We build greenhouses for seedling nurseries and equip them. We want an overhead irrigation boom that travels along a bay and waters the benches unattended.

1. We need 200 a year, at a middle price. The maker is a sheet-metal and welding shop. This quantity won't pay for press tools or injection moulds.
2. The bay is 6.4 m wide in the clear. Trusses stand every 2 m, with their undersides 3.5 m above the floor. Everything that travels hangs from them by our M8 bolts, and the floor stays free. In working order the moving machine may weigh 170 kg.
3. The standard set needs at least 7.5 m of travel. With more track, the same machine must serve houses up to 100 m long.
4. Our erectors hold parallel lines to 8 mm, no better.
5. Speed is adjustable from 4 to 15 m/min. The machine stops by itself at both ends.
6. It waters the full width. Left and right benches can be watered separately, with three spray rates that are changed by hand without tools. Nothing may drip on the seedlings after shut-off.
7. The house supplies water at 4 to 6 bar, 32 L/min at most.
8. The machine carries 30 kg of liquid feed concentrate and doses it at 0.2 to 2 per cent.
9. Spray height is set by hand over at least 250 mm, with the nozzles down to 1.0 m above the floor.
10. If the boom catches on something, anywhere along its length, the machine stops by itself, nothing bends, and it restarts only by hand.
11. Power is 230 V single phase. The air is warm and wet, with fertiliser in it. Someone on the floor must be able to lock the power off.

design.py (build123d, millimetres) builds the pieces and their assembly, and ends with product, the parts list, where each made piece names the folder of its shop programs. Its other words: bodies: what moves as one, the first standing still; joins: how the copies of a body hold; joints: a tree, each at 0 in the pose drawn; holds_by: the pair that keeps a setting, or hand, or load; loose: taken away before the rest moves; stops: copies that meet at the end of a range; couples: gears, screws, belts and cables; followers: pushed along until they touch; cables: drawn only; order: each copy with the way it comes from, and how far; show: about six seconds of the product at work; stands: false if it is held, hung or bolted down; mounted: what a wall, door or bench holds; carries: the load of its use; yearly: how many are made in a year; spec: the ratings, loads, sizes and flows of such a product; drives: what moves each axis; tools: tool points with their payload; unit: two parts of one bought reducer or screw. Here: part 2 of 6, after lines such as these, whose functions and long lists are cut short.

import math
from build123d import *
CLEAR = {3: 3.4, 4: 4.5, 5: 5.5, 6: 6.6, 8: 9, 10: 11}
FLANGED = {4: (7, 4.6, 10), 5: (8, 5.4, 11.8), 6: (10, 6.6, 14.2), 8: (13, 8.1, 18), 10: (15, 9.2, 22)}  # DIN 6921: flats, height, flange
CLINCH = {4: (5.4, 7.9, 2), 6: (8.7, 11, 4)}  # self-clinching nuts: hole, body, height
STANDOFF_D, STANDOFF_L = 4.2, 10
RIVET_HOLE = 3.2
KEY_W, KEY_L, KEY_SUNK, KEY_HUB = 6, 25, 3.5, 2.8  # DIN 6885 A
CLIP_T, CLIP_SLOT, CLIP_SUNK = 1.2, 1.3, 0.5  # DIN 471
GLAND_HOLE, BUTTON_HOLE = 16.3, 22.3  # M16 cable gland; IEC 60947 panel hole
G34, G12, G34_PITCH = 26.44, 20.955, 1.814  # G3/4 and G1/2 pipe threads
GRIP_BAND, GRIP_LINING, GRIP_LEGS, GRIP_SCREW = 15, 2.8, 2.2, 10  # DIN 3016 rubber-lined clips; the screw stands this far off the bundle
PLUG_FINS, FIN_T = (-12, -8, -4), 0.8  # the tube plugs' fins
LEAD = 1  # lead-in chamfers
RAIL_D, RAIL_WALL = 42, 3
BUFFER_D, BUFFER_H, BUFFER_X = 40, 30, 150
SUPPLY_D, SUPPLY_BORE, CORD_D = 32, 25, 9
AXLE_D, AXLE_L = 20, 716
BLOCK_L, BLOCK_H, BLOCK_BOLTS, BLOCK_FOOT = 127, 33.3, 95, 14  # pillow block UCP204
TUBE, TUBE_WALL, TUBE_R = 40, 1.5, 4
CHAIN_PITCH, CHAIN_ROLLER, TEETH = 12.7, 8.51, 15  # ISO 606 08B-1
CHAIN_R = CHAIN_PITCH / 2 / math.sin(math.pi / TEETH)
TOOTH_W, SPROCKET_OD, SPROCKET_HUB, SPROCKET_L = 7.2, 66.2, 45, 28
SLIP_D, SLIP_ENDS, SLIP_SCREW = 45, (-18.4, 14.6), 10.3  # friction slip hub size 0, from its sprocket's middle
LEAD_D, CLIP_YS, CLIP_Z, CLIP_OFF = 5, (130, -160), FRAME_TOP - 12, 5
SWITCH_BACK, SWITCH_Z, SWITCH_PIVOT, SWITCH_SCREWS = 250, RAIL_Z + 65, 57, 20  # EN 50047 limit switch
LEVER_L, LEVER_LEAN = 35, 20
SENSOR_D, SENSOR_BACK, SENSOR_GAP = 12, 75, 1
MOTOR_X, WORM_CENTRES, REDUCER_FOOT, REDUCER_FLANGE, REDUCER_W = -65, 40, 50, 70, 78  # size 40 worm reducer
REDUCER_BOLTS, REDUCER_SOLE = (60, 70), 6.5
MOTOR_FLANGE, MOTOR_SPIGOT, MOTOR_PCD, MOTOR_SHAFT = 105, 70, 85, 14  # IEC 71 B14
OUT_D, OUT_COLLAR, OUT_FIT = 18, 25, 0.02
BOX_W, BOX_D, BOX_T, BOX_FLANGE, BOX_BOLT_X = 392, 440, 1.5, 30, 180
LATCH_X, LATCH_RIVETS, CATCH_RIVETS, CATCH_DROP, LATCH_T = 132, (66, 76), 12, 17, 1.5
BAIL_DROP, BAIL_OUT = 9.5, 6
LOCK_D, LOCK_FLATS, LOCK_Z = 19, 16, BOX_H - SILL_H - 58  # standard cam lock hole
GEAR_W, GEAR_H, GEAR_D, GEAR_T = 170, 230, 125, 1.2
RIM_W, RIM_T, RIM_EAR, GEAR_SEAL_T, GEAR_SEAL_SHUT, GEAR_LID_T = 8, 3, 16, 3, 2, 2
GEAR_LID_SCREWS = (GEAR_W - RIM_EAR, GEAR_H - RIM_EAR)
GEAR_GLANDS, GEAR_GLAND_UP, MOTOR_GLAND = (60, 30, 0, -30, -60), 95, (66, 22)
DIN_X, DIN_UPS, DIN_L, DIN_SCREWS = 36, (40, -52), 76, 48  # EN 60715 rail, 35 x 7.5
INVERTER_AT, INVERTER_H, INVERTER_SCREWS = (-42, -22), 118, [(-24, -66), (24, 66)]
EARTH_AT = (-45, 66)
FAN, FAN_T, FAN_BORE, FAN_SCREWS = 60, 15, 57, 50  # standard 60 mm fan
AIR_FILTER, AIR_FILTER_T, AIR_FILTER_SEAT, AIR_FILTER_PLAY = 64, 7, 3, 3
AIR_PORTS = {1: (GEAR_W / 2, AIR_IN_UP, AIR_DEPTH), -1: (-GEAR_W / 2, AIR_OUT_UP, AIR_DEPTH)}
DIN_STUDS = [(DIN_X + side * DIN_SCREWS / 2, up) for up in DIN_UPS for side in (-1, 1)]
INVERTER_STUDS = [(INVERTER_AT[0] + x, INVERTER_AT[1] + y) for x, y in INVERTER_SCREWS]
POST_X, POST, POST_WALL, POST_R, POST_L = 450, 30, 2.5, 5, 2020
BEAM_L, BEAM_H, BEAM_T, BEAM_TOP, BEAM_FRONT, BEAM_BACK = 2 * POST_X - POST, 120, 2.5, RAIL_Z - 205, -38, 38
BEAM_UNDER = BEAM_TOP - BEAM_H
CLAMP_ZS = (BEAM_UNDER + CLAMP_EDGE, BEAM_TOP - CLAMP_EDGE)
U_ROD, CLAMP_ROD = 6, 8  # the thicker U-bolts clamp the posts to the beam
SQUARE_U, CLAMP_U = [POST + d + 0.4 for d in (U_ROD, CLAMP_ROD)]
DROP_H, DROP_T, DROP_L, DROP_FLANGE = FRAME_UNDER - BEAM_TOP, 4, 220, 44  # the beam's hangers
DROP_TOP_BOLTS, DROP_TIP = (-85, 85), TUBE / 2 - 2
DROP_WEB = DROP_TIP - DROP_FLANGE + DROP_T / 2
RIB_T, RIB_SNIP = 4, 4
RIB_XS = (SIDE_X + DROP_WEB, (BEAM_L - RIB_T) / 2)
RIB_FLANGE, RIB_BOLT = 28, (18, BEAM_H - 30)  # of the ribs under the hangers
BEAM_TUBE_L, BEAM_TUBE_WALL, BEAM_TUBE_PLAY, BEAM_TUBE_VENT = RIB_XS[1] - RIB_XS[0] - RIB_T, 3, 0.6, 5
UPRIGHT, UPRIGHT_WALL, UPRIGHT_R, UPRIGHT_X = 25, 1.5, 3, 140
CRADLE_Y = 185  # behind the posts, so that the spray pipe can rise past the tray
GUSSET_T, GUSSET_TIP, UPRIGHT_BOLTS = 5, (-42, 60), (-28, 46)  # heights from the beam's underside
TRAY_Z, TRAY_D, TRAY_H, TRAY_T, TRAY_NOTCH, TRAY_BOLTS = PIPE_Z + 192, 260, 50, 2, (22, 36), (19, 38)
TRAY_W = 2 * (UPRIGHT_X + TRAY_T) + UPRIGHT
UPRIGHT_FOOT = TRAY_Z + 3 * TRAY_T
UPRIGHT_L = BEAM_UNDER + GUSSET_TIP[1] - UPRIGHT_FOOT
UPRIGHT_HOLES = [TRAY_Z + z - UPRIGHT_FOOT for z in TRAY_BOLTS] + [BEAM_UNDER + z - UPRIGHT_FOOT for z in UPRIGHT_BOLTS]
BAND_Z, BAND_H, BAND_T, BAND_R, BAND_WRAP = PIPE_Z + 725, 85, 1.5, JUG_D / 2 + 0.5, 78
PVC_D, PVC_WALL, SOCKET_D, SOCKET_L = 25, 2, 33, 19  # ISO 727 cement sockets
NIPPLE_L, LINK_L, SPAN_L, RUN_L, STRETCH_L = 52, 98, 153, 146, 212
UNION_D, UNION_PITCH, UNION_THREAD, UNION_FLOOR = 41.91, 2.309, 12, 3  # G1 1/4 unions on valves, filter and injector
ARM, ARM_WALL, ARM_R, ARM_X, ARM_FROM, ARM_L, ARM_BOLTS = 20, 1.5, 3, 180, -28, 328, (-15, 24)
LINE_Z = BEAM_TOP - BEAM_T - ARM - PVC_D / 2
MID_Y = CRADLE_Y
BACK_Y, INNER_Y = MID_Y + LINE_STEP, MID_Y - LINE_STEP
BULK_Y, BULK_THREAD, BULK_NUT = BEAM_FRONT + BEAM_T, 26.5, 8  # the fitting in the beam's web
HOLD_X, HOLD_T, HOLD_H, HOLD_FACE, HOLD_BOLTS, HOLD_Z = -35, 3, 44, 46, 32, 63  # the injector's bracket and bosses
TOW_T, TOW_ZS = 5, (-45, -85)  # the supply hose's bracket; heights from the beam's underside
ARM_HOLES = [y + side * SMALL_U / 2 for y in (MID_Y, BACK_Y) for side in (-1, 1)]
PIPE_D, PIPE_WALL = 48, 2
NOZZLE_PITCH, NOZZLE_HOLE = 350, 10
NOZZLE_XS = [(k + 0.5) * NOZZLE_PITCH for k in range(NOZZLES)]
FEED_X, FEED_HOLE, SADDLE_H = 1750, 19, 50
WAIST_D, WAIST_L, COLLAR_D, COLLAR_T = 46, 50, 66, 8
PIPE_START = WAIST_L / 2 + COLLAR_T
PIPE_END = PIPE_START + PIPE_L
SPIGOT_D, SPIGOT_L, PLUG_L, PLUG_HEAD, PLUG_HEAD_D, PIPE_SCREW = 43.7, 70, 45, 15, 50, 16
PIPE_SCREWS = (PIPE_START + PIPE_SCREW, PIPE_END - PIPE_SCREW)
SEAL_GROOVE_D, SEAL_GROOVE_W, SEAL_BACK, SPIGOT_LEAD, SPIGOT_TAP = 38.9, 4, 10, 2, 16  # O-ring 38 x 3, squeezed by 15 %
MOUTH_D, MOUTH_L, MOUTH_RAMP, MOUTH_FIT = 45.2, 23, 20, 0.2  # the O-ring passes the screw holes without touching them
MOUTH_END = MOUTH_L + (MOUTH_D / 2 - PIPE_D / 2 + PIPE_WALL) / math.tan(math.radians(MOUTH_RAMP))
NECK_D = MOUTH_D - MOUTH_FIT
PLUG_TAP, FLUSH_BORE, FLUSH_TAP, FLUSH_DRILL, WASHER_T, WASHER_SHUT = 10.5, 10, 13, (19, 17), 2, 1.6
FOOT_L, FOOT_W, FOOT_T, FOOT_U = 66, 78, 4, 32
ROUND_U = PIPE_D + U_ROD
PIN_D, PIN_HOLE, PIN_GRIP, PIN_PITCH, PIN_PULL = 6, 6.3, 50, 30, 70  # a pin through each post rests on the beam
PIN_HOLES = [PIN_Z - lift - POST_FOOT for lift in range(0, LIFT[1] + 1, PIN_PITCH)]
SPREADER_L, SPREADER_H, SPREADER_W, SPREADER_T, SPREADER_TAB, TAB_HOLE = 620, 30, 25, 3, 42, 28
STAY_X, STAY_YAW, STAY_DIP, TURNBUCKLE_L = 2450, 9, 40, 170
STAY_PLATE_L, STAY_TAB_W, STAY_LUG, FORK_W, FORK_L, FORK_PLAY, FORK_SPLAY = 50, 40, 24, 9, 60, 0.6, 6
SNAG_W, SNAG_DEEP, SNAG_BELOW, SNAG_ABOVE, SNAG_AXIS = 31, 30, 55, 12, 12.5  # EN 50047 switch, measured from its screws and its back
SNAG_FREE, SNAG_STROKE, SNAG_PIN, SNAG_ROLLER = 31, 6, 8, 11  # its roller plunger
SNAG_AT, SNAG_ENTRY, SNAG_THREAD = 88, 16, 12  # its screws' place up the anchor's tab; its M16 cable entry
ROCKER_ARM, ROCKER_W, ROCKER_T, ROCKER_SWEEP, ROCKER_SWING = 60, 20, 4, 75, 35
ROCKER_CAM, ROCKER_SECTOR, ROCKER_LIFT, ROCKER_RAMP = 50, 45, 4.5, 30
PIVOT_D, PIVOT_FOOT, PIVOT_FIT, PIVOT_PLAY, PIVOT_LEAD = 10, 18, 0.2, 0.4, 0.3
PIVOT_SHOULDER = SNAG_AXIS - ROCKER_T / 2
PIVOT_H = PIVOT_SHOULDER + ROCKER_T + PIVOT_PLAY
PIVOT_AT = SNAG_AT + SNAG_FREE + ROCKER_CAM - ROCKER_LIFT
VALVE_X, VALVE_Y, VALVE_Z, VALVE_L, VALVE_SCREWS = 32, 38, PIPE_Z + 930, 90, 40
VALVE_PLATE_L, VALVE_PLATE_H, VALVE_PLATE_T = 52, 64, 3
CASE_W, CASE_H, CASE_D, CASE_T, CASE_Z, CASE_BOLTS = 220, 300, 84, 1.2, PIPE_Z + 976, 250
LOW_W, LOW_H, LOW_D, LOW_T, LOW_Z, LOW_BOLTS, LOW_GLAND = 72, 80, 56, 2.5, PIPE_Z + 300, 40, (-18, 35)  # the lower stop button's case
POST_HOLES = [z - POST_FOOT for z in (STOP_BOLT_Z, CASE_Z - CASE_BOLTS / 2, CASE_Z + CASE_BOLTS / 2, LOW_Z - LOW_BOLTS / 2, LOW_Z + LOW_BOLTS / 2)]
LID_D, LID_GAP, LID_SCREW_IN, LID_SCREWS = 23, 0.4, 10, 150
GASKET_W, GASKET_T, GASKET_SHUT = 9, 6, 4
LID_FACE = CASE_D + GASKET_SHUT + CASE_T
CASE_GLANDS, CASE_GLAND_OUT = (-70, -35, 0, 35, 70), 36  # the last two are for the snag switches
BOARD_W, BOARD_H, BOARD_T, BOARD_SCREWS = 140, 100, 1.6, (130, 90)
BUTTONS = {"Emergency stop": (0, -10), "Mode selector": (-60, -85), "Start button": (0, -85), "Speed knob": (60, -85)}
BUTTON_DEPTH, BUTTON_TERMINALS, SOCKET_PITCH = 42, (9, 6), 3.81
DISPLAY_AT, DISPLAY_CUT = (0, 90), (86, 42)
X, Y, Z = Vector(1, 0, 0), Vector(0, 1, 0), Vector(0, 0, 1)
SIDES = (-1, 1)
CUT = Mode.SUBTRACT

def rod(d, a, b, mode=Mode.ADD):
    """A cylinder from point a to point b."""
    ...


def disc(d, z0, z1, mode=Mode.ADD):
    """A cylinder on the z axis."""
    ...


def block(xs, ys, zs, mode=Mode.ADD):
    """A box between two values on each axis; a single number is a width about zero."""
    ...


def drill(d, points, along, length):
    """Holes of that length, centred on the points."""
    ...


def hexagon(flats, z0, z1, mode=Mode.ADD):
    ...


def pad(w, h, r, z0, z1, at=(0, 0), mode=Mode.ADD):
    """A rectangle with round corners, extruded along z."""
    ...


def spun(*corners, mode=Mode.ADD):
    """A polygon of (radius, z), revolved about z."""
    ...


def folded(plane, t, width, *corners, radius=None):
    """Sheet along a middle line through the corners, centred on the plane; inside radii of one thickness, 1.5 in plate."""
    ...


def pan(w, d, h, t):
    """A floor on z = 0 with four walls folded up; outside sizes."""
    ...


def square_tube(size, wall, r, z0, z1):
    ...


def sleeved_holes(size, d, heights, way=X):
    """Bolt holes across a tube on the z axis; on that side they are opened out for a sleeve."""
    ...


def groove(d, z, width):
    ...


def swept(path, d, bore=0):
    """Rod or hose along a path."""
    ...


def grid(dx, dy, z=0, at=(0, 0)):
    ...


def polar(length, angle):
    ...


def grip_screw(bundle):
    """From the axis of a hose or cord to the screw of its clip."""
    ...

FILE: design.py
def make_gear_case():
    """Opens toward the box's cover; z points out of it, y up. Flush clinch studs leave no way through its back."""
    with BuildPart() as case:
        pan(GEAR_W, GEAR_H, GEAR_D, GEAR_T)
        with Locations(*DIN_STUDS, *INVERTER_STUDS, EARTH_AT):
            Hole(4 / 2)
        with Locations(*[(x, GEAR_GLAND_UP) for x in GEAR_GLANDS]):
            Hole(GLAND_HOLE / 2)
        drill(GLAND_HOLE, [(-GEAR_W / 2, *MOTOR_GLAND)], X, 3 * GEAR_T)
        drill(FAN_BORE, AIR_PORTS.values(), X, 3 * GEAR_T)
        drill(CLEAR[4], [(x, y + dy, z + dz) for x, y, z in AIR_PORTS.values() for dy, dz, _ in grid(FAN_SCREWS, FAN_SCREWS)], X, 3 * GEAR_T)
    return case.part


def gear_frame(thickness, screw_hole):
    """The outline that the case's rim and its gasket share."""
    with BuildPart() as frame:
        with BuildSketch():
            RectangleRounded(GEAR_W, GEAR_H, 2 * GEAR_T)
            Rectangle(GEAR_W - 2 * RIM_W, GEAR_H - 2 * RIM_EAR, mode=CUT)
            Rectangle(GEAR_W - 2 * RIM_EAR, GEAR_H - 2 * RIM_W, mode=CUT)
            with GridLocations(*GEAR_LID_SCREWS, 2, 2):
                Circle(screw_hole / 2, mode=CUT)
        extrude(amount=thickness)
    return frame.part


def make_gear_rim():
    """Welded all round the case's mouth: a flat seat for the gasket, tapped M4 at its corners."""
    return gear_frame(RIM_T, 4)


def make_gear_lid():
    with BuildPart() as lid:
        pad(GEAR_W, GEAR_H, 2 * GEAR_T, 0, GEAR_LID_T)
        with GridLocations(*GEAR_LID_SCREWS, 2, 2):
            Hole(CLEAR[4] / 2)
    return lid.part


# ======== Crossbeam and cradle
def make_beam_hanger():
    """Welded on the beam, over a rib; its flange is bolted under a side member."""
    t, half, foot = DROP_T, DROP_L / 2, BEAM_BACK
    with BuildPart() as hanger:
        folded(Plane.XZ, t, DROP_L, (DROP_WEB, 0), (DROP_WEB, DROP_H - t / 2), (DROP_TIP, DROP_H - t / 2))
        with BuildSketch(Plane.YZ):
            Polygon((-foot, 0), (foot, 0), (half, DROP_H - 25), (half, DROP_H), (-half, DROP_H), (-half, DROP_H - 25), align=None)
        extrude(amount=DROP_FLANGE, both=True, mode=Mode.INTERSECT)
        drill(CLEAR[8], [(0, y, DROP_H) for y in DROP_TOP_BOLTS], Z, 3 * t)
    return hanger.part


def make_crossbeam():
    """A channel, open to the back."""
    t = BEAM_T
    web = BEAM_FRONT + t / 2
    with BuildPart() as beam:
        folded(Plane.YZ, t, BEAM_L, (BEAM_BACK, t / 2), (web, t / 2), (web, BEAM_H - t / 2), (BEAM_BACK, BEAM_H - t / 2))
        drill(CLEAR[6], [(side * ARM_X, y, BEAM_H) for side in SIDES for y in ARM_BOLTS], Z, 3 * t)
        drill(CLEAR[6], [(side * (RIB_XS[0] - RIB_BOLT[0]), web, RIB_BOLT[1]) for side in SIDES], Y, 2 * t)
        drill(27, [(0, web, LINE_Z - BEAM_UNDER)], Y, 2 * t)  # G3/4 bulkhead fitting
    return beam.part


def in_channel():
    """The corners of a plate that fills the beam's section, from the top flange's edge round to the bottom one's."""
    front, low, high = BEAM_FRONT + BEAM_T, BEAM_T, BEAM_H - BEAM_T
    return [(BEAM_BACK, high), (front + RIB_SNIP, high), (front, high - RIB_SNIP), (front, low + RIB_SNIP), (front + RIB_SNIP, low), (BEAM_BACK, low)]


def make_beam_rib():
    """Closes an end of the beam, as the post's seat."""
    with BuildPart() as rib:
        with BuildSketch():
            Polygon(*in_channel(), align=None)
        extrude(amount=RIB_T / 2, both=True)
        drill(CLEAR[CLAMP_ROD], [(side * CLAMP_U / 2, z - BEAM_UNDER, 0) for side in SIDES for z in CLAMP_ZS], Z, 2 * RIB_T)
    return rib.part


def hanger_rib(side):
    """Stands under a hanger; one bolt draws its flange against the web, and it is welded to both flanges of the beam."""
    t, web = RIB_T, BULK_Y + RIB_T / 2
    with BuildPart() as rib:
        folded(Plane.XY.offset(BEAM_H / 2), t, BEAM_H - 2 * (BEAM_T + RIB_SNIP), (0, BEAM_BACK), (0, web), (-side * RIB_FLANGE, web))
        block(t, (web + 3 * t, BEAM_BACK), (BEAM_T, BEAM_H - BEAM_T))
        drill(CLEAR[6], [(-side * RIB_BOLT[0], web, RIB_BOLT[1])], Y, 2 * t)
    return rib.part


def make_left_rib():
    return hanger_rib(-1)


def make_right_rib():
    return hanger_rib(1)


def make_beam_tube():
    """Welded between the two ribs at an end of the beam, it takes the post's twist off the open channel."""
    with BuildPart() as tube:
        square_tube(TUBE, BEAM_TUBE_WALL, TUBE_R, -BEAM_TUBE_L / 2, BEAM_TUBE_L / 2)
        drill(BEAM_TUBE_VENT, [TUBE / 2 * X], X, TUBE / 2)  # vents it for welding, and drains it
    return tube.part


def make_injector_bracket():
    """Welded into the beam; its flange, over the pipes, carries the injector by its two bosses."""
    t, z = HOLD_T, LINE_Z + HOLD_Z - BEAM_UNDER
    face, low, high = MID_Y - HOLD_FACE - t / 2, z - HOLD_H / 2, z + HOLD_H / 2
    with BuildPart() as bracket:
        with BuildSketch(Plane.YZ.offset(HOLD_X)):
            Polygon(*in_channel(), (face - 4 * t, low), (face - 4 * t, high), (face - HOLD_H, high), align=None)
        extrude(amount=t / 2, both=True)
        folded(Plane.XY.offset(z), t, HOLD_H, (HOLD_X, face - HOLD_H / 2), (HOLD_X, face), (HOLD_BOLTS, face))
        drill(CLEAR[6], [(side * HOLD_BOLTS / 2, face, z) for side in SIDES], Y, 2 * t)
    return bracket.part


def make_hose_bracket():
    """Welded into the beam; its two clips take the weight and the pull of the supply hose off the pipework."""
    screw = BACK_Y - grip_screw(SUPPLY_D)
    near, far, high, low = screw - 20, BACK_Y + 20, TOW_ZS[0] + 20, TOW_ZS[1] - 20
    with BuildPart() as bracket:
        with BuildSketch():
            Polygon(*in_channel(), (near, low), (far, low), (far, high), (near, high), align=None)
        extrude(amount=TOW_T)
        drill(CLEAR[6], [(screw, z, 0) for z in TOW_ZS], Z, 3 * TOW_T)
        pad(TUBE + BEAM_TUBE_PLAY, TUBE + BEAM_TUBE_PLAY, TUBE_R, 0, TOW_T, (0, BEAM_H / 2), CUT)  # the right beam tube passes through
    return bracket.part


def make_pipe_arm():
    with BuildPart() as arm:
        square_tube(ARM, ARM_WALL, ARM_R, ARM_FROM, ARM_FROM + ARM_L)
        sleeved_holes(ARM, 6, ARM_BOLTS, -X)
        drill(CLEAR[6], [(0, 0, y) for y in ARM_HOLES], X, 2 * ARM)
    return arm.part


def pvc_pipe(length):
    with BuildPart() as pipe:
        disc(PVC_D, 0, length)
        Hole(PVC_D / 2 - PVC_WALL)
    return pipe.part


def make_pipe_nipple():
    return pvc_pipe(NIPPLE_L)


def make_pipe_link():
    return pvc_pipe(LINK_L)


def make_pipe_span():
    return pvc_pipe(SPAN_L)


def make_pipe_stretch():
    return pvc_pipe(STRETCH_L)


def make_pipe_run():
    return pvc_pipe(RUN_L)


def make_cradle_upright():
    with BuildPart() as upright:
        square_tube(UPRIGHT, UPRIGHT_WALL, UPRIGHT_R, 0, UPRIGHT_L)
        sleeved_holes(UPRIGHT, 6, UPRIGHT_HOLES)
        sleeved_holes(UPRIGHT, 6, [BAND_Z - UPRIGHT_FOOT], Y)
    return upright.part


def make_cradle_bracket():
    """Welded into the beam; reaches back under the water group."""
    (low, high), tip = GUSSET_TIP, CRADLE_Y + UPRIGHT / 2
    with BuildPart() as bracket:
        with BuildSketch():
            Polygon(*in_channel(), (CRADLE_Y - UPRIGHT, low), (tip, low), (tip, high), (CRADLE_Y - UPRIGHT, high), align=None)
        extrude(amount=GUSSET_T / 2, both=True)
        drill(CLEAR[6], [(CRADLE_Y, z, 0) for z in UPRIGHT_BOLTS], Z, 2 * GUSSET_T)
    return bracket.part


def make_jug_tray():
    with BuildPart() as tray:
        pan(TRAY_W, TRAY_D, TRAY_H, TRAY_T)
        block(TRAY_NOTCH[0], (-TRAY_D, 0), (TRAY_H - TRAY_NOTCH[1], TRAY_H), CUT)  # under the jug's drain cock
        drill(CLEAR[6], [(0, 0, z) for z in TRAY_BOLTS], X, 2 * TRAY_W)
    return tray.part


def make_jug_band():
    """Half a hoop, with an ear on each upright."""
    t, r, wrap = BAND_T, BAND_R + BAND_T / 2, BAND_WRAP
    ear = (UPRIGHT + t) / 2
    y, x = polar(r, wrap)
    corner = x + (y - ear) / math.tan(math.radians(wrap))
    with BuildPart() as band:
        with BuildSketch(Plane.XZ.rotated((0, 0, 90 - wrap))):
            with Locations((r, 0)):
                Rectangle(t, BAND_H)
        revolve(axis=Axis.Z, revolution_arc=2 * wrap)
        for side in SIDES:
            folded(Plane.XY, t, BAND_H, (side * x, y), (side * corner, ear), (side * (UPRIGHT_X + UPRIGHT / 2), ear))
        drill(CLEAR[6], [(side * UPRIGHT_X, ear, 0) for side in SIDES], Y, 2 * t)
    return band.part


# ======== Boom
def make_post():
    with BuildPart() as post:
        square_tube(POST, POST_WALL, POST_R, 0, POST_L)
        sleeved_holes(POST, 6, POST_HOLES)
        drill(PIN_HOLE, [z * Z for z in PIN_HOLES], X, 2 * POST)
    return post.part


def make_post_foot():
    with BuildPart() as foot:
        pad(FOOT_L, FOOT_W, 6, 0, FOOT_T, (FOOT_U + 12 - FOOT_L / 2, 0))
        drill(CLEAR[6], [(FOOT_U, side * ROUND_U / 2, 0) for side in SIDES], Z, 3 * FOOT_T)
        Hole(POST / 4)  # drains the post
    return foot.part


def make_valve_plate():
    with BuildPart() as plate:
        pad(VALVE_PLATE_L, VALVE_PLATE_H, 4, 0, VALVE_PLATE_T, (12 - VALVE_PLATE_L / 2, 0))
        with GridLocations(0, VALVE_SCREWS, 1, 2):
            Hole(CLEAR[5] / 2)
    return plate.part


def tab_point(side, along):
    """A point on the middle plane of one of the spreader's tabs."""
    x, y = polar(along, STAY_YAW)
    return SPREADER_T / 2 + x, side * (SPREADER_L / 2 - y)


def tab_normal(side):
    y, x = polar(1, STAY_YAW)
    return Vector(x, side * y, 0)


def make_stay_spreader():
    """An angle along the rails, whose end tabs point at the stays' anchor."""
    t = SPREADER_T
    top = SPREADER_H / 2 + 2.5 * t
    with BuildPart() as spreader:
        folded(Plane.XY, t, SPREADER_H, tab_point(-1, SPREADER_TAB), tab_point(-1, 0), tab_point(1, 0), tab_point(1, SPREADER_TAB))
        folded(Plane.XZ, t, SPREADER_L - 50, (t / 2, 0), (t / 2, top), (SPREADER_W, top))
        for side in SIDES:
            drill(CLEAR[6], [(0, side * SQUARE_U / 2, 0)], X, 3 * t)
            drill(CLEAR[6], [(*tab_point(side, TAB_HOLE), 0)], tab_normal(side), 2 * t)
    return spreader.part


def on_tab(along, over=0):
    """A place over the upper face of the anchor's tab, with x up the tab."""
    return Pos(-STAY_PLATE_L / 2, 0, FOOT_T / 2) * Rot(0, STAY_DIP, 180) * Pos(along, 0, FOOT_T / 2 + over)


def make_stay_anchor():
    """Its tab points up the stays and carries the snag switch and the rocker; the lug at its end stops the rocker's arms."""
    cos, sin = polar(1, ROCKER_SWEEP - ROCKER_SWING)
    lug = PIVOT_AT + (ROCKER_W + STAY_TAB_W * cos) / 2 / sin + FOOT_T / 2
    tab = [on_tab(*p).position for p in ((0, -FOOT_T / 2), (lug, -FOOT_T / 2), (lug, STAY_LUG))]
    normal = Z.rotate(Axis.Y, STAY_DIP)
    with BuildPart() as anchor:
        folded(Plane.XZ, FOOT_T, STAY_TAB_W, (0, FOOT_T / 2), *[(p.X, p.Z) for p in tab])
        pad(STAY_PLATE_L - 2 * FOOT_T, FOOT_W, 6, 0, FOOT_T, (FOOT_T, 0))
        drill(CLEAR[6], [(0, side * ROUND_U / 2, 0) for side in SIDES], Z, 3 * FOOT_T)
        drill(CLEAR[6], [on_tab(PIVOT_AT).position], normal, 3 * FOOT_T)
        drill(CLEAR[4], [on_tab(SNAG_AT).position + side * SWITCH_SCREWS / 2 * Y for side in SIDES], normal, 3 * FOOT_T)
    return anchor.part


def rocker_eye(side):
    return polar(ROCKER_ARM, side * ROCKER_SWEEP)


def make_stay_rocker():
    """Shares the pull evenly between two stays. A boom that is held back, either way, turns it, and its cam's notch presses the snag switch."""
    apex = ROCKER_CAM - ROCKER_LIFT + SNAG_ROLLER / 2 * (1 - 1 / math.cos(math.radians(ROCKER_RAMP)))
    across, back = polar(ROCKER_CAM / 2, ROCKER_RAMP)
    with BuildPart() as rocker:
        with BuildSketch() as outline:
            Circle(ROCKER_CAM)
            Polygon((0, 0), *[polar(2 * ROCKER_CAM, 180 + side * ROCKER_SECTOR) for side in SIDES], align=None, mode=Mode.INTERSECT)
            Polygon((-apex, 0), (-apex - back, across), (-apex - back, -across), align=None, mode=CUT)
            fillet(outline.vertices(), 2)
            for side in SIDES:
                SlotCenterPoint(Vector(rocker_eye(side)) / 2, rocker_eye(side), ROCKER_W)
            Circle(PIVOT_D / 2, mode=CUT)
            with Locations(*map(rocker_eye, SIDES)):
                Circle(PIN_HOLE / 2, mode=CUT)
        extrude(amount=ROCKER_T / 2, both=True)
    return rocker.part


def make_rocker_pivot():
    """Its bolt clamps it to the anchor's tab; the rocker turns freely between its shoulder and the bolt's flange."""
    with BuildPart() as pivot:
        disc(PIVOT_FOOT, 0, PIVOT_SHOULDER)
        disc(PIVOT_D - PIVOT_FIT, PIVOT_SHOULDER, PIVOT_H)
        chamfer(pivot.edges().sort_by(Axis.Z)[-1], PIVOT_LEAD)
        Hole(CLEAR[6] / 2)
    return pivot.part


def make_spray_pipe():
    """Lies along x, measured from the middle of the boom."""
    r = PIPE_D / 2
    inside = [(0, MOUTH_D / 2), (MOUTH_L, MOUTH_D / 2), (MOUTH_END, r - PIPE_WALL)]
    with BuildPart() as pipe:
        with BuildSketch():
            Polygon((PIPE_START, r), *[(PIPE_START + x, y) for x, y in inside], *[(PIPE_END - x, y) for x, y in reversed(inside)], (PIPE_END, r), align=None)
        revolve(axis=Axis.X)
        drill(NOZZLE_HOLE, [(x, 0, -r) for x in NOZZLE_XS], Z, r)  # for the holders' 10 mm spigots
        drill(CLEAR[6], [(x, 0, -r) for x in PIPE_SCREWS] + [(PIPE_SCREWS[1], 0, r)], Z, r)
        drill(FEED_HOLE, [(FEED_X, 0, r)], Z, r)
    return pipe.part


def spigot(root, length, way):
    """A stub for the spray pipe's bore, with an O-ring groove beyond its screw."""
    r, neck, tip, step = SPIGOT_D / 2, NECK_D / 2, root + way * length, root + way * MOUTH_L
    spun((0, root), (neck, root), (neck, step - way * SPIGOT_LEAD), (r, step), (r, tip - way * SPIGOT_LEAD), (r - LEAD, tip), (0, tip))
    groove(SEAL_GROOVE_D, tip - way * SEAL_BACK - SEAL_GROOVE_W / 2, SEAL_GROOVE_W)


def make_centre_coupling():
    """Solid, so that each half of the boom has its own valve."""
    with BuildPart() as coupling:
        Cylinder(WAIST_D / 2, WAIST_L)
        for side in SIDES:
            disc(COLLAR_D, side * WAIST_L / 2, side * PIPE_START)
            spigot(side * PIPE_START, SPIGOT_L, side)
            drill(6, [(0, -NECK_D / 2, side * PIPE_SCREWS[0])], Y, 2 * SPIGOT_TAP)  # M6
    return coupling.part


def make_flush_plug():
    """Stays in the pipe on two screws; the line is flushed through its G1/2 port."""
    d, depth = FLUSH_DRILL
    floor = depth - PLUG_HEAD
    with BuildPart() as plug:
        disc(PLUG_HEAD_D, -PLUG_HEAD, 0)
        spigot(0, PLUG_L, 1)
        spun((0, -PLUG_HEAD), (d / 2, -PLUG_HEAD), (d / 2, floor), (0, floor + 0.3 * d), mode=CUT)
        disc(G12, -PLUG_HEAD, FLUSH_TAP - PLUG_HEAD, CUT)
        disc(FLUSH_BORE, 0, PLUG_L, CUT)
        drill(6, [(0, side * NECK_D / 2, PIPE_SCREW) for side in SIDES], Y, 2 * PLUG_TAP)  # M6
    return plug.part

# ======== Control box: z points out of the lid, y up
def make_control_case():
    with BuildPart() as case:
        pan(CASE_W, CASE_H, CASE_D, CASE_T)
        with GridLocations(0, CASE_BOLTS, 1, 2):
            Hole(CLEAR[6] / 2)
        with GridLocations(*BOARD_SCREWS, 2, 2):
            Hole(STANDOFF_D / 2)
        drill(GLAND_HOLE, [(x, -CASE_H / 2, CASE_GLAND_OUT) for x in CASE_GLANDS], Y, 3 * CASE_T)
        drill(CLINCH[4][0], grid(LID_SCREWS, CASE_H, CASE_D - LID_SCREW_IN), Y, 3 * CASE_T)
    return case.part


LID_W, LID_H = [size + 2 * (LID_GAP + CASE_T) for size in (CASE_W, CASE_H)]


def make_control_lid():
    """Its face lies on z = 0, with the rim folded up behind it."""
    with BuildPart() as lid:
        pan(LID_W, LID_H, LID_D, CASE_T)
        with Locations(*[(-x, y) for x, y in BUTTONS.values()]):
            Hole(BUTTON_HOLE / 2)
        pad(*DISPLAY_CUT, 1, 0, CASE_T, DISPLAY_AT, CUT)
        drill(CLEAR[4], grid(LID_SCREWS, LID_H, LID_FACE - CASE_D + LID_SCREW_IN), Y, 3 * CASE_T)
    return lid.part


def make_controller_board():
    with BuildPart() as board:
        block(BOARD_W, BOARD_H, (0, BOARD_T))
        with GridLocations(*BOARD_SCREWS, 2, 2):
            Hole(3.2 / 2)
    return board.part


# ======== Standard parts
def make_flange_bolt(d, length):
    flats, high, flange = FLANGED[d]
    with BuildPart() as bolt:
        spun((0, -length), (d / 2 - 0.6, -length), (d / 2, 0.6 - length), (d / 2, 0), (flange / 2, 0), (flange / 2, 1.2), (flats / 2, 2.2), (0, 2.2))
        hexagon(flats, 1, high)
    return bolt.part


def make_flange_nut(d):
    flats, _, flange = FLANGED[d]
    with BuildPart() as nut:
        spun((0, 0), (flange / 2, 0), (flange / 2, 1.2), (flats / 2, 2.2), (0, 2.2))
        hexagon(flats, 1, d)
        Hole(d / 2)
    return nut.part


def make_hex_bolt(d, length):
    with BuildPart() as bolt:
        disc(d, -length, 0)
        hexagon(FLANGED[d][0], 0, 2 * d / 3)
    return bolt.part


def make_thin_nut(d, flats, high):
    with BuildPart() as nut:
        hexagon(flats, 0, high)
        Hole(d / 2)
    return nut.part


def make_insert_nut():
    """ISO 7040, M6."""
    with BuildPart() as nut:
        hexagon(10, 0, 5.2)
        disc(9.4, 5.2, 7)
        Hole(6 / 2)
    return nut.part


def make_button_screw(d, length):
    r, high = 0.875 * d, 0.55 * d
    with BuildPart() as screw:
        spun((0, -length), (d / 2, -length), (d / 2, 0), (r, 0), (r, 0.15 * high), (0.8 * r, 0.6 * high), (0.45 * r, high), (0, high))
        hexagon(0.6 * d, 0.4 * high, high, CUT)
    return screw.part


def make_pan_screw(d, length):
    r, high = {3: (2.8, 2.4), 4: (4, 3.1), 5: (4.75, 3.7)}[d]
    with BuildPart() as screw:
        spun((0, -length), (d / 2, -length), (d / 2, 0), (r, 0), (r, 0.45 * high), (0.6 * r, high), (0, high))
        block(r, 0.2 * d, (high / 2, high), CUT)
        block(0.2 * d, r, (high / 2, high), CUT)
    return screw.part


def make_sunk_screw(d, length):
    with BuildPart() as screw:
        spun((0, -length), (d / 2, -length), (d / 2, -0.62 * d), (1.12 * d, 0), (0, 0))
        hexagon(2 * d / 3, -0.4 * d, 0, CUT)
    return screw.part


def make_set_screw(d, length):
    with BuildPart() as screw:
        disc(d, -length, 0)
        hexagon(d / 2, -0.4 * length, 0, CUT)
    return screw.part


def make_shoulder_screw():
    with BuildPart() as screw:
        disc(8, -13, 0)
        disc(10, 0, 50)
        disc(16, 50, 57)
        hexagon(5, 53, 57, CUT)
    return screw.part


def make_rivet():
    grip = BOX_T + LATCH_T
    with BuildPart() as rivet:
        disc(3, -grip, 0)
        for z, way in ((0, 1), (-grip, -1)):
            with BuildSketch(Plane.XZ):
                with BuildLine():
                    Polyline((0, z + way * 1.8), (0, z), (2.6, z))
                    TangentArc((0, z + way * 1.8), (2.6, z), tangent=(1, 0))
                make_face()
            revolve(axis=Axis.Z)
    return rivet.part


def make_weld_stud():
    with BuildPart() as stud:
        disc(7.5, 0, 0.8)
        disc(6, 0, 10)
    return stud.part


def make_height_pin():
    """Its shoulder bears on z = 0."""
    # The sprung ball near its tip is left off and the ring is fixed
    with BuildPart() as pin:
        disc(PIN_D, -PIN_GRIP - 7, 0)
        chamfer(pin.edges().sort_by(Axis.Z)[0], 0.9)
        disc(10, 0, 2)
        block(3.5, PIN_D, (2, 10))
        with Locations(Plane.XZ.shift_origin((0, 0, 19))):
            Torus(11.75, 0.75)
    return pin.part


def make_lead_clip():
    with BuildPart() as clip:
        pad(20, 16, 2, 0, 1.5)
        rod(LEAD_D + 3, (-4, 0, CLIP_OFF), (4, 0, CLIP_OFF))
        drill(LEAD_D + 0.4, [(0, 0, CLIP_OFF)], X, 10)
    return clip.part


def make_clinch_nut(d):
    shank, body, high = CLINCH[d]
    with BuildPart() as nut:
        disc(shank, -0.9, 0)
        disc(body, 0, high)
        Hole(d / 2)
    return nut.part


def make_ring(bore, outside, high):
    with BuildPart() as ring:
        disc(outside, 0, high)
        if bore:
            Hole(bore / 2)
    return ring.part


def make_output_seal():
    """DIN 3760, 30 x 40 x 7: its lip is drawn into the hollow shaft."""
    with BuildPart() as seal:
        spun((20, 0), (20, 7), (15.6, 7), (15.6, 3.5), (14.5, 2.6), (14.5, 1), (15.6, 0.5), (17, 0.5), (17, 5.5), (18.6, 5.5), (18.6, 0))
    return seal.part


def make_o_ring():
    with BuildPart() as ring:
        Torus(20.5, 1.5)
    return ring.part


def make_key():
    with BuildPart() as key:
        with BuildSketch():
            SlotOverall(KEY_L, KEY_W)
        extrude(amount=KEY_W)
    return key.part


def make_circlip(d):
    seat = d - 2 * CLIP_SUNK
    with BuildPart() as clip:
        rod(seat + 4.2, (0, 0.5, 0), (0, 0.5, CLIP_T))
        block(11.6, (-seat / 2 - 3.4, 0), (0, CLIP_T))
        Hole(seat / 2)
        block(3.6, (-d, 0), (0, CLIP_T), CUT)
        drill(2, [(side * 3.8, -seat / 2 - 1.4, 0) for side in SIDES], Z, 3 * CLIP_T)
    return clip.part


def make_u_bolt(d, span, reach, corner=None):
    """Round a tube on the x axis; the legs rise to z = reach. With a corner radius it is square."""
    r = span / 2
    with BuildPart() as bolt:
        with BuildLine(Plane.YZ, mode=Mode.PRIVATE) as path:
            if corner:
                low = -(POST + d) / 2
                FilletPolyline((-r, reach), (-r, low), (r, low), (r, reach), radius=corner)
            else:
                Line((-r, reach), (-r, 0))
                ThreePointArc((-r, 0), (0, -r), (r, 0))
                Line((r, 0), (r, reach))
        swept(path.wire(), d)
    return bolt.part


def make_tube_plug(size, wall, r):
    with BuildPart() as plug:
        pad(size, size, r, 0, 5)
        chamfer(plug.edges().group_by(Axis.Z)[-1], 1.5)
        bore = size - 2 * wall
        pad(bore - 3, bore - 3, 2, -13, 0)
        for z in PLUG_FINS:
            pad(bore, bore, r - wall, z, z + FIN_T)
        pad(bore - 5.4, bore - 5.4, 0.8, -13, 3.5, mode=CUT)
    return plug.part


def make_rail_plug():
    with BuildPart() as plug:
        disc(RAIL_D, 0, 5)
        chamfer(plug.edges().sort_by(Axis.Z)[-1], 1.5)
        bore = RAIL_D - 2 * RAIL_WALL
        disc(bore - 3, -13, 0)
        for z in PLUG_FINS:
            disc(bore, z, z + FIN_T)
        disc(bore - 5.4, -13, 3.5, CUT)
    return plug.part


def make_grommet(hole, bore, panel, lip, skin=0):
    high = panel + 4
    with BuildPart() as grommet:
        Cylinder(hole / 2 + lip, high)
        chamfer(grommet.edges().filter_by(GeomType.CIRCLE), 0.8)
        groove(hole, -panel / 2, panel)
        disc(bore, -high / 2, high / 2 - skin, CUT)
    return grommet.part


def make_grip(bundle):
    """A P-clip whose legs lie on z = 0 toward +x; the hose or cord runs along y."""
    # Band and rubber lining are one piece
    r, reach = bundle / 2 + GRIP_LINING, grip_screw(bundle) + GRIP_BAND / 2
    with BuildPart() as clip:
        pad(reach, GRIP_BAND, 2, 0, GRIP_LEGS, (reach / 2, 0))
        rod(2 * r - 0.2, (0, -GRIP_BAND / 2 - 1.2, r), (0, GRIP_BAND / 2 + 1.2, r))
        drill(bundle + 0.2, [(0, 0, r)], Y, 2 * GRIP_BAND)
        drill(6.4, [(grip_screw(bundle), 0, 0)], Z, 3 * GRIP_LEGS)
    return clip.part


def make_gland():
    with BuildPart() as gland:
        spun((0, -8), (8, -8), (8, 0), (7.6, 0), (7.6, 5.5), (10.6, 5.5), (10.6, 19), (7.6, 25), (0, 25))
        hexagon(19, 0, 3.5)
        Hole(5)
    return gland.part


def make_buffer():
    with BuildPart() as buffer:
        disc(BUFFER_D, 2, BUFFER_H)
        fillet(buffer.edges().sort_by(Axis.Z)[-1], 3)
    return buffer.part


def make_buffer_stud():
    with BuildPart() as stud:
        disc(BUFFER_D, 0, 2)
        disc(8, -23, 0)
    return stud.part


def make_turnbuckle():
    """Eye to eye along x; the first eye lies on z = 0."""
    length = TURNBUCKLE_L
    with BuildPart() as buckle:
        rod(5, (7, 0, 3), (length - 7, 0, 3))
        pad(90, 18, 6, -1, 7, (length / 2, 0))
        pad(66, 10, 3, -1, 7, (length / 2, 0), CUT)
        for x, way in ((0, 1), (length, -1)):
            rod(18, (x, 0, 0), (x, 0, 6))
            rod(5, (x + way * 45, 0, 3), (x + way * 72, 0, 3))
            drill(8, [(x, 0, 3)], Z, 6)
    return buckle.part


def make_stay_fork():
    """The bolt lies on the z axis; the wire leaves along x."""
    with BuildPart() as fork:
        pad(26, 15, 6, -FORK_W / 2, FORK_W / 2, (5.5, 0))
        rod(6.3, 15 * X, FORK_L * X)
        block((-8, 13), 15, ROCKER_T + FORK_PLAY, CUT)
        Hole(CLEAR[6] / 2)
    return fork.part


# ======== Bought drive parts
def make_pillow_block():
    """UCP204 with its insert's outer ring: the shaft lies along y."""
    hub = 31.7
    with BuildPart() as housing:
        pad(BLOCK_L, 38, 11, 0, BLOCK_FOOT)
        with BuildSketch(Plane.XZ):
            with Locations((0, BLOCK_H)):
                Circle(hub)
            Polygon((-35, 7), (35, 7), (hub, BLOCK_H), (-hub, BLOCK_H), align=None)
        extrude(amount=10, both=True)
        rod(6, (0, 0, BLOCK_H), (24, 0, BLOCK_H + 29))  # grease nipple
        drill(28.3, [(0, 0, BLOCK_H)], Y, 40)
        drill(45, [(0, side * 10, BLOCK_H) for side in SIDES], Y, 3)
        with BuildSketch():
            with GridLocations(BLOCK_BOLTS, 0, 2, 1):
                SlotOverall(18, 13)
        extrude(amount=BLOCK_FOOT, mode=CUT)
    return housing.part


GRUB_AT, GRUB_WAYS = Vector(0, -13.5, BLOCK_H), [Z.rotate(Axis.Y, turn) for turn in (-60, 60)]


def make_bearing_inner_ring():
    with BuildPart() as ring:
        rod(28.2, (0, -18.3, BLOCK_H), (0, 12.7, BLOCK_H))
        drill(AXLE_D, [(0, 0, BLOCK_H)], Y, 40)
        for way in GRUB_WAYS:
            rod(6, GRUB_AT, GRUB_AT + way * 15, CUT)
    return ring.part


def sprocket_teeth():
    with BuildSketch() as teeth:
        Circle(SPROCKET_OD / 2)
        with PolarLocations(CHAIN_R, TEETH):
            Circle(0.51 * CHAIN_ROLLER, mode=CUT)
            Polygon((-1.8, -3.9), (4, -6.8), (4, 6.8), (-1.8, 3.9), align=None, mode=CUT)
    extrude(teeth.sketch, amount=TOOTH_W / 2, both=True)


def make_sprocket():
    """A tooth gap, the keyway and the set screw lie on +x."""
    with BuildPart() as sprocket:
        sprocket_teeth()
        disc(SPROCKET_HUB, 0, SPROCKET_L - TOOTH_W / 2)
        Hole(AXLE_D / 2)
        block((0, AXLE_D / 2 + KEY_HUB), KEY_W, 3 * SPROCKET_L, CUT)
        rod(6, (0, 0, SPROCKET_L / 2), (SPROCKET_HUB, 0, SPROCKET_L / 2), CUT)
    return sprocket.part


def make_slip_hub():
    """Keyed on the shaft; its nut and disc springs press the plate wheel between two linings."""
    # Hub, plate wheel, linings, springs and nut are one piece
    low, high = SLIP_ENDS
    with BuildPart() as hub:
        disc(SLIP_D, low + 6, high)
        hexagon(41, low, low + 6)
        sprocket_teeth()
        Hole(AXLE_D / 2)
        block((0, AXLE_D / 2 + KEY_HUB), KEY_W, 2 * SLIP_D, CUT)
        rod(5, (0, 0, SLIP_SCREW), (0, SLIP_D, SLIP_SCREW), CUT)
    return hub.part


def make_chain(links):
    """A closed loop round a sprocket at the origin and another on +x."""
    # The link plates of each side are one band
    run = (links - TEETH) / 2
    centres = run * CHAIN_PITCH
    half = [Vector(k * CHAIN_PITCH, CHAIN_R) if k < run else Vector(centres, 0) + Vector(polar(CHAIN_R, 90 - (k - run) * 360 / TEETH))
            for k in range(links // 2)]
    pins = half + [Vector(centres, 0) - p for p in half]
    with BuildPart() as chain:
        with BuildSketch(Plane.XY.offset(3.9), Plane.XY.offset(-7.2)):
            with Locations((centres / 2, 0)):
                SlotCenterToCenter(centres, 2 * CHAIN_R + 8)
                SlotCenterToCenter(centres, 2 * CHAIN_R - 8, mode=CUT)
            with Locations(*pins):
                Circle(5.9)
        extrude(amount=3.3)
        with Locations(*pins):
            Cylinder(CHAIN_ROLLER / 2, 7.8)
            Cylinder(4.45 / 2, 17)
    return chain.part


MOTOR_LEAD = (0, 86, -29)


def make_motor():
    """The flange lies on z = 0, the terminal box faces +y."""
    with BuildPart() as motor:
        with BuildSketch(Plane.XY.offset(-158)):
            Circle(61)
            with PolarLocations(62, 28):
                Rectangle(14, 2.5)
        extrude(amount=105)
        disc(132, -54, -37)
        disc(MOTOR_FLANGE, -37, 0)
        disc(MOTOR_SPIGOT, 0, 2.5)
        block(94, (50, 104), (-142, -48))
        block(98, (104, 112), (-144, -46))
        rod(20, (0, 86, -48), MOTOR_LEAD)  # cable gland
        with PolarLocations(MOTOR_PCD / 2, 4, 45):
            Cylinder(3, 22, mode=CUT)
        Hole(MOTOR_SHAFT / 2 + 0.1)
    return motor.part


def make_motor_cowl():
    with BuildPart() as cowl:
        disc(138, -213, -158)
        fillet(cowl.edges().sort_by(Axis.Z)[0], 7)
        disc(130, -210, -158, CUT)
        with BuildSketch(Plane.XY.offset(-213)):
            for r in (50, 41, 32, 23):
                Circle(r + 2.5)
                Circle(r - 2.5, mode=CUT)
            with PolarLocations(0, 3):
                Rectangle(138, 5.5, mode=CUT)
        extrude(amount=3, mode=CUT)
    return cowl.part


def make_motor_rotor():
    with BuildPart() as rotor:
        disc(MOTOR_SHAFT, -199, 30)
        block(5, (0, 9), (5, 25))  # key
        with Locations((0, 0, -185)):  # fan
            Cylinder(14, 22)
            with PolarLocations(30, 7):
                Box(39, 3, 22)
    return rotor.part


def worm_rod(d, y0, y1, mode=Mode.ADD):
    rod(d, (0, y0, WORM_CENTRES), (0, y1, WORM_CENTRES), mode)


MOTOR_BOLTS = [polar(MOTOR_PCD / 2, 45 + 90 * k) for k in range(4)]


def make_reducer():
    """The output lies on the x axis, the worm along y above it."""
    face = -REDUCER_FLANGE
    with BuildPart() as housing:
        rod(86, -22 * X, 22 * X)
        rod(62, -36 * X, 36 * X)
        pad(72, 100, 5, -REDUCER_FOOT, REDUCER_SOLE - REDUCER_FOOT)
        block(30, 96, (-45, WORM_CENTRES))
        worm_rod(56, face, 50)
        worm_rod(MOTOR_FLANGE, face, face + 8)
        for d, length in ((66, 30), (55, 56), (40, 80)):
            drill(d, [(0, 0, 0)], X, length)
        for d, y0, y1 in ((MOTOR_SPIGOT, face, face + 3), (30, face, 40), (47, -58, -46), (40, 34, 46)):
            worm_rod(d, y0, y1, CUT)
        drill(CLEAR[6], [(x, face, WORM_CENTRES + z) for x, z in MOTOR_BOLTS], Y, 16)
        drill(CLEAR[6], grid(*REDUCER_BOLTS, -REDUCER_FOOT), Z, 2 * REDUCER_SOLE)
    return housing.part


def make_reducer_worm():
    with BuildPart() as worm:
        worm_rod(24.9, 4 - REDUCER_FLANGE, -34)
        worm_rod(29, -45.9, -34)
        worm_rod(20, -34, 33.9)
        worm_rod(16.9, 33.9, 45)
        worm_rod(MOTOR_SHAFT, -REDUCER_FLANGE, -38, CUT)
        block(5, (-REDUCER_FLANGE, -38), (WORM_CENTRES, WORM_CENTRES + 9.3), CUT)
    return worm.part


def make_reducer_wheel():
    with BuildPart() as wheel:
        Cylinder(29.9 / 2, REDUCER_W)
        Cylinder(36 / 2, 29.8)
        Cylinder(59 / 2, 20)
        Hole(OUT_D / 2)
        block((0, OUT_D / 2 + KEY_HUB), KEY_W, REDUCER_W, CUT)
    return wheel.part


# ======== Bought electrics
def make_limit_switch():
    """Its back lies on z = 0, its screws on the x axis."""
    with BuildPart() as switch:
        pad(31, 60, 3, 0, 28, (0, 14))
        pad(26, 26, 3, 2, 28, (0, SWITCH_PIVOT))
        rod(14, (0, 20, 14), (-30, 20, 14))  # cable gland
        drill(4.3, [(side * SWITCH_SCREWS / 2, 0, 14) for side in SIDES], Z, 28)
        drill(7.1, [(0, SWITCH_PIVOT, 28)], Z, 36)
    return switch.part


def make_switch_lever():
    with BuildPart() as lever:
        disc(7, 10, 30)
        with BuildSketch(Plane.XY.offset(28.5)):
            SlotCenterPoint((0, LEVER_L / 2), (0, 0), 12)
        extrude(amount=3.5)
        rod(18, (0, LEVER_L, 32), (0, LEVER_L, 39))
    return lever.part


def make_snag_switch():
    """Its back lies on z = 0, its screws on the x axis; the plunger points to +y."""
    axis = SNAG_AXIS * Z
    with BuildPart() as switch:
        pad(SNAG_W, SNAG_BELOW + SNAG_ABOVE, 2, 0, SNAG_DEEP, (0, (SNAG_ABOVE - SNAG_BELOW) / 2))
        drill(4.3, [(side * SWITCH_SCREWS / 2, 0, SNAG_DEEP / 2) for side in SIDES], Z, SNAG_DEEP)
        drill(SNAG_ENTRY, [(0, -SNAG_BELOW, SNAG_DEEP / 2)], Y, 2 * SNAG_THREAD)
        rod(SNAG_PIN + 0.1, axis, axis + SNAG_ABOVE * Y, CUT)
        rod(SNAG_PIN + 2.1, axis, axis - (SNAG_STROKE + 2) * Y, CUT)
    return switch.part


def make_snag_plunger():
    # Plunger and roller are one piece, and the spring is left off
    axis, roller = SNAG_AXIS * Z, Vector(0, SNAG_FREE - SNAG_ROLLER / 2, SNAG_AXIS)
    with BuildPart() as plunger:
        rod(SNAG_PIN + 2, axis - 2 * Y, axis)
        rod(SNAG_PIN, axis, roller + 2 * Y)
        rod(SNAG_ROLLER, roller - 2 * Z, roller + 2 * Z)
    return plunger.part


def make_pulse_sensor():
    tip = SENSOR_BACK - SPROCKET_OD / 2 - SENSOR_GAP
    with BuildPart() as sensor:
        disc(SENSOR_D, tip - 60, tip)
        disc(8, tip - 68, tip - 60)
    return sensor.part


def make_din_rail():
    with BuildPart() as rail:
        block(DIN_L, 27, (0, 7.5))
        block(DIN_L, 35, (6.5, 7.5))
        block(DIN_L, 25, (1, 7.5), CUT)
        with GridLocations(DIN_SCREWS, 0, 2, 1):
            Hole(CLEAR[4] / 2)
    return rail.part


def make_din_module(width, height, depth, poles):
    """Switchgear that clips on the rail, with a row of screw terminals above and below."""
    with BuildPart() as module:
        block(width, height, (3, depth - 16))
        block(width, height / 2, (3, depth))
        block(width, 35, (6.5, 7.5), CUT)
        block(width, 34, (3, 7.5), CUT)
        with Locations((0, 0, depth - 16)), GridLocations(width / poles, 0.78 * height, poles, 2):
            Cylinder(2, 8, mode=CUT)
    return module.part


def wall_case(w, h, d):
    """A sealed case whose back is on z = 0, with a cable gland above and below."""
    pad(w, h, 8, 0, d)
    rod(20, (0, -h / 2 - 22, WALL_GLAND), (0, h / 2 + 22, WALL_GLAND))


WALL_GLAND, SWITCH_CASE, BREAKER_CASE = 25, (82, 108, 72), (80, 150, 95)


def make_main_switch():
    with BuildPart() as switch:
        wall_case(*SWITCH_CASE)
    return switch.part


def make_switch_handle():
    with BuildPart() as handle:
        disc(58, 0, 12)
        pad(16, 58, 6, 12, 32)
        drill(8, [(0, 18, 22)], X, 20)  # for a padlock
    return handle.part


def make_breaker():
    depth = BREAKER_CASE[2]
    with BuildPart() as breaker:
        wall_case(*BREAKER_CASE)
        pad(60, 70, 4, depth, depth + 8)  # hinged window over the toggle
    return breaker.part


def make_inverter():
    with BuildPart() as inverter:
        pad(68, 146, 3, 0, 4)
        pad(68, INVERTER_H, 3, 4, 108)
        with Locations((0, 0, 20)), GridLocations(8, 0, 7, 1):
            Box(4, INVERTER_H, 26, mode=CUT)  # heat sink
        pad(44, 18, 2, 107, 108, (0, 35), CUT)
        disc(16, 108, 116)
        with Locations(*INVERTER_SCREWS):
            Hole(CLEAR[4] / 2)
    return inverter.part


def make_case_fan():
    """Takes its air in at z = 0."""
    # Frame and impeller are one piece
    with BuildPart() as fan:
        pad(FAN, FAN, 4, 0, FAN_T)
        Hole(FAN_BORE / 2)
        disc(28, 1, FAN_T)
        block(FAN, 3, (FAN_T - 2, FAN_T))  # struts
        block(3, FAN, (FAN_T - 2, FAN_T))
        with Locations((0, 0, FAN_T / 2 - 1)), PolarLocations(20, 7):
            Box(14, 12, 1, rotation=(40, 0, 0))
        with GridLocations(FAN_SCREWS, FAN_SCREWS, 2, 2):
            Hole(CLEAR[4] / 2)
    return fan.part


def make_air_filter():
    """Its base lies on z = 0; the cover unclips for a new mat."""
    # Base, mat and cover are one slotted piece
    with BuildPart() as guard:
        pad(AIR_FILTER, AIR_FILTER, 4, 0, AIR_FILTER_T)
        with BuildSketch():
            with GridLocations(0, 7, 1, 8):
                Rectangle(FAN_BORE, 5.5)
            Circle(FAN_BORE / 2, mode=Mode.INTERSECT)
        extrude(amount=AIR_FILTER_T, mode=CUT)
        with Locations(*grid(FAN_SCREWS, FAN_SCREWS, AIR_FILTER_T)):
            CounterBoreHole(CLEAR[4] / 2, 5, AIR_FILTER_T - AIR_FILTER_SEAT)
    return guard.part


def make_earth_tag():
    with BuildPart() as tag:
        disc(9, 0, 0.8)
        block(5, (0, 10), (0, 0.8))
        block(5, (8, 18), (0, 5))
        Hole(4.3 / 2)
    return tag.part


def make_operator(kind):
    """A 22 mm control with its terminals behind; the panel's face is z = 0."""
    with BuildPart() as head:
        disc(22, -20, 0)
        pad(17, 13, 2, -BUTTON_DEPTH, -20)
        drill(2, grid(*BUTTON_TERMINALS, -BUTTON_DEPTH), Z, 6)
        disc(29.5, 0, 9)
        if kind == "Emergency stop":
            disc(20, 9, 20)
            disc(40, 20, 39)
            fillet(head.edges().sort_by(Axis.Z)[-1], 8)
        elif kind == "Mode selector":
            pad(7, 26, 3, 9, 25)
        else:
            disc(22, 9, 25 if kind == "Speed knob" else 12)
            chamfer(head.edges().sort_by(Axis.Z)[-1], 1)
    return head.part


def make_low_case():
    """Its back lies on z = 0; the left snag switch's lead runs through its two glands."""
    x, z = LOW_GLAND
    ends = [(x, side * (LOW_H / 2 + 22), z) for side in SIDES]
    with BuildPart() as case:
        pad(LOW_W, LOW_H, 8, 0, LOW_D)
        rod(20, *ends)
        pad(LOW_W - 2 * LOW_T, LOW_H - 2 * LOW_T, 6, LOW_T, LOW_D, mode=CUT)
        rod(LEAD_D + 1, *ends, CUT)
        with GridLocations(0, LOW_BOLTS, 1, 2):
            Hole(CLEAR[6] / 2)
    return case.part


def make_low_cover():
    with BuildPart() as cover:
        pad(LOW_W, LOW_H, 8, 0, LOW_T)
        Hole(BUTTON_HOLE / 2)
    return cover.part


def make_lid_gasket():
    w, h = CASE_W + 2 * LID_GAP, CASE_H + 2 * LID_GAP
    with BuildPart() as gasket:
        pad(w, h, 1, -GASKET_T, 0)
        chamfer(gasket.edges().group_by(Axis.Z)[-1], 0.8)
        block(w - 2 * GASKET_W, h - 2 * GASKET_W, (-GASKET_T, 0), CUT)
    return gasket.part


def make_corner_bead(t, depth):
    """Fills the seam between two walls of a case."""
    with BuildPart() as bead:
        disc(4 * t, 0, depth)
        block((0, 2 * t), (0, 2 * t), (0, depth), Mode.INTERSECT)
    return bead.part


def make_display():
    w, h = DISPLAY_CUT
    with BuildPart() as display:
        pad(w + 10, h + 10, 3, 0, 3)
        pad(w, h, 1, -20, 0)
        pad(64.5, 16, 1, 2, 3, mode=CUT)
    return display.part


# ======== Bought fittings of the cover: z points out of it, y up from the sill's edge
def make_toggle_latch():
    with BuildPart() as latch:
        pad(18, 74, 3, 0, LATCH_T, (0, 45))
        block(14, (12, 26), (0, 9))
        with BuildSketch(Plane.YZ):  # lever
            Polygon((10, 4), (50, 5), (60, 10), (60, 12), (48, 10), (22, 14), (10, 12), align=None)
        extrude(amount=8, both=True)
        with BuildLine(Plane.XY.offset(BAIL_OUT), mode=Mode.PRIVATE) as bail:
            FilletPolyline((-2, 20), (-11, 20), (-11, -BAIL_DROP), (11, -BAIL_DROP), (11, 20), (2, 20), radius=2.5)
        swept(bail.wire(), 3)
        drill(RIVET_HOLE, [(0, y, 0) for y in LATCH_RIVETS], Z, 3 * LATCH_T)
    return latch.part


def make_catch_plate():
    with BuildPart() as catch:
        pad(22, 19, 3, 0, LATCH_T, (0, -13.5))
        block(12, (-8, -5), (0, 10))
        block(12, (-11, -5), (7.5, 10))
        drill(RIVET_HOLE, [(side * CATCH_RIVETS / 2, -CATCH_DROP, 0) for side in SIDES], Z, 3 * LATCH_T)
    return catch.part


def make_cam_lock():
    with BuildPart() as lock:
        disc(LOCK_D, -16, 0)
        block(LOCK_FLATS, 2 * LOCK_D, 40, Mode.INTERSECT)
        disc(6, -22, -16)
        with BuildSketch():
            SlotOverall(54, 24, rotation=90)
        extrude(amount=3)
        chamfer(lock.edges().group_by(Axis.Z)[-1], 1.5)
        disc(15, 3, 5)
        block(2, 8, (-8, 5), CUT)
    return lock.part


def make_lock_cam():
    """Cranked forward to bear behind the roof's lip; its nut is captive."""
    with BuildPart() as cam:
        block(16, (-8, 17), (-18, -16))
        block(16, (15, 17), (-18, -2 * BOX_T))
        block(16, (15, 35), (-2 * BOX_T - 2, -2 * BOX_T))
        hexagon(10, -22, -18)
        Hole(3)
    return cam.part


# ======== Bought water parts
WATERWAY, REGULATOR_OFF, COCK_SPOUT = PVC_D - 2 * PVC_WALL, 35, (0, -40, 12.5)


def sockets(seat, *ways):
    """Cement sockets for the PVC pipe, and the waterway from the middle to each."""
    for way in ways:
        rod(SOCKET_D, (0, 0, 0), way * (seat + SOCKET_L))
    for way in ways:
        rod(WATERWAY, (0, 0, 0), way * seat, CUT)
        rod(PVC_D + 0.1, way * seat, way * (seat + SOCKET_L), CUT)


def union_ports(seat):
    """A threaded stub on each side, with the waterway between them."""
    face = (seat - UNION_FLOOR) * X
    rod(UNION_D, -face, face)
    rod(WATERWAY, -face, face, CUT)


def make_union_end():
    """Its face bears on a unit's stub at z = 0."""
    # Socket, loose nut and O-ring are one piece
    with BuildPart() as end:
        with BuildSketch(Plane.XY.offset(-UNION_THREAD)):
            RegularPolygon(26, 12)
        extrude(amount=20)
        sockets(UNION_FLOOR, Z)
        disc(UNION_D, -UNION_THREAD, 0, CUT)
    return end.part
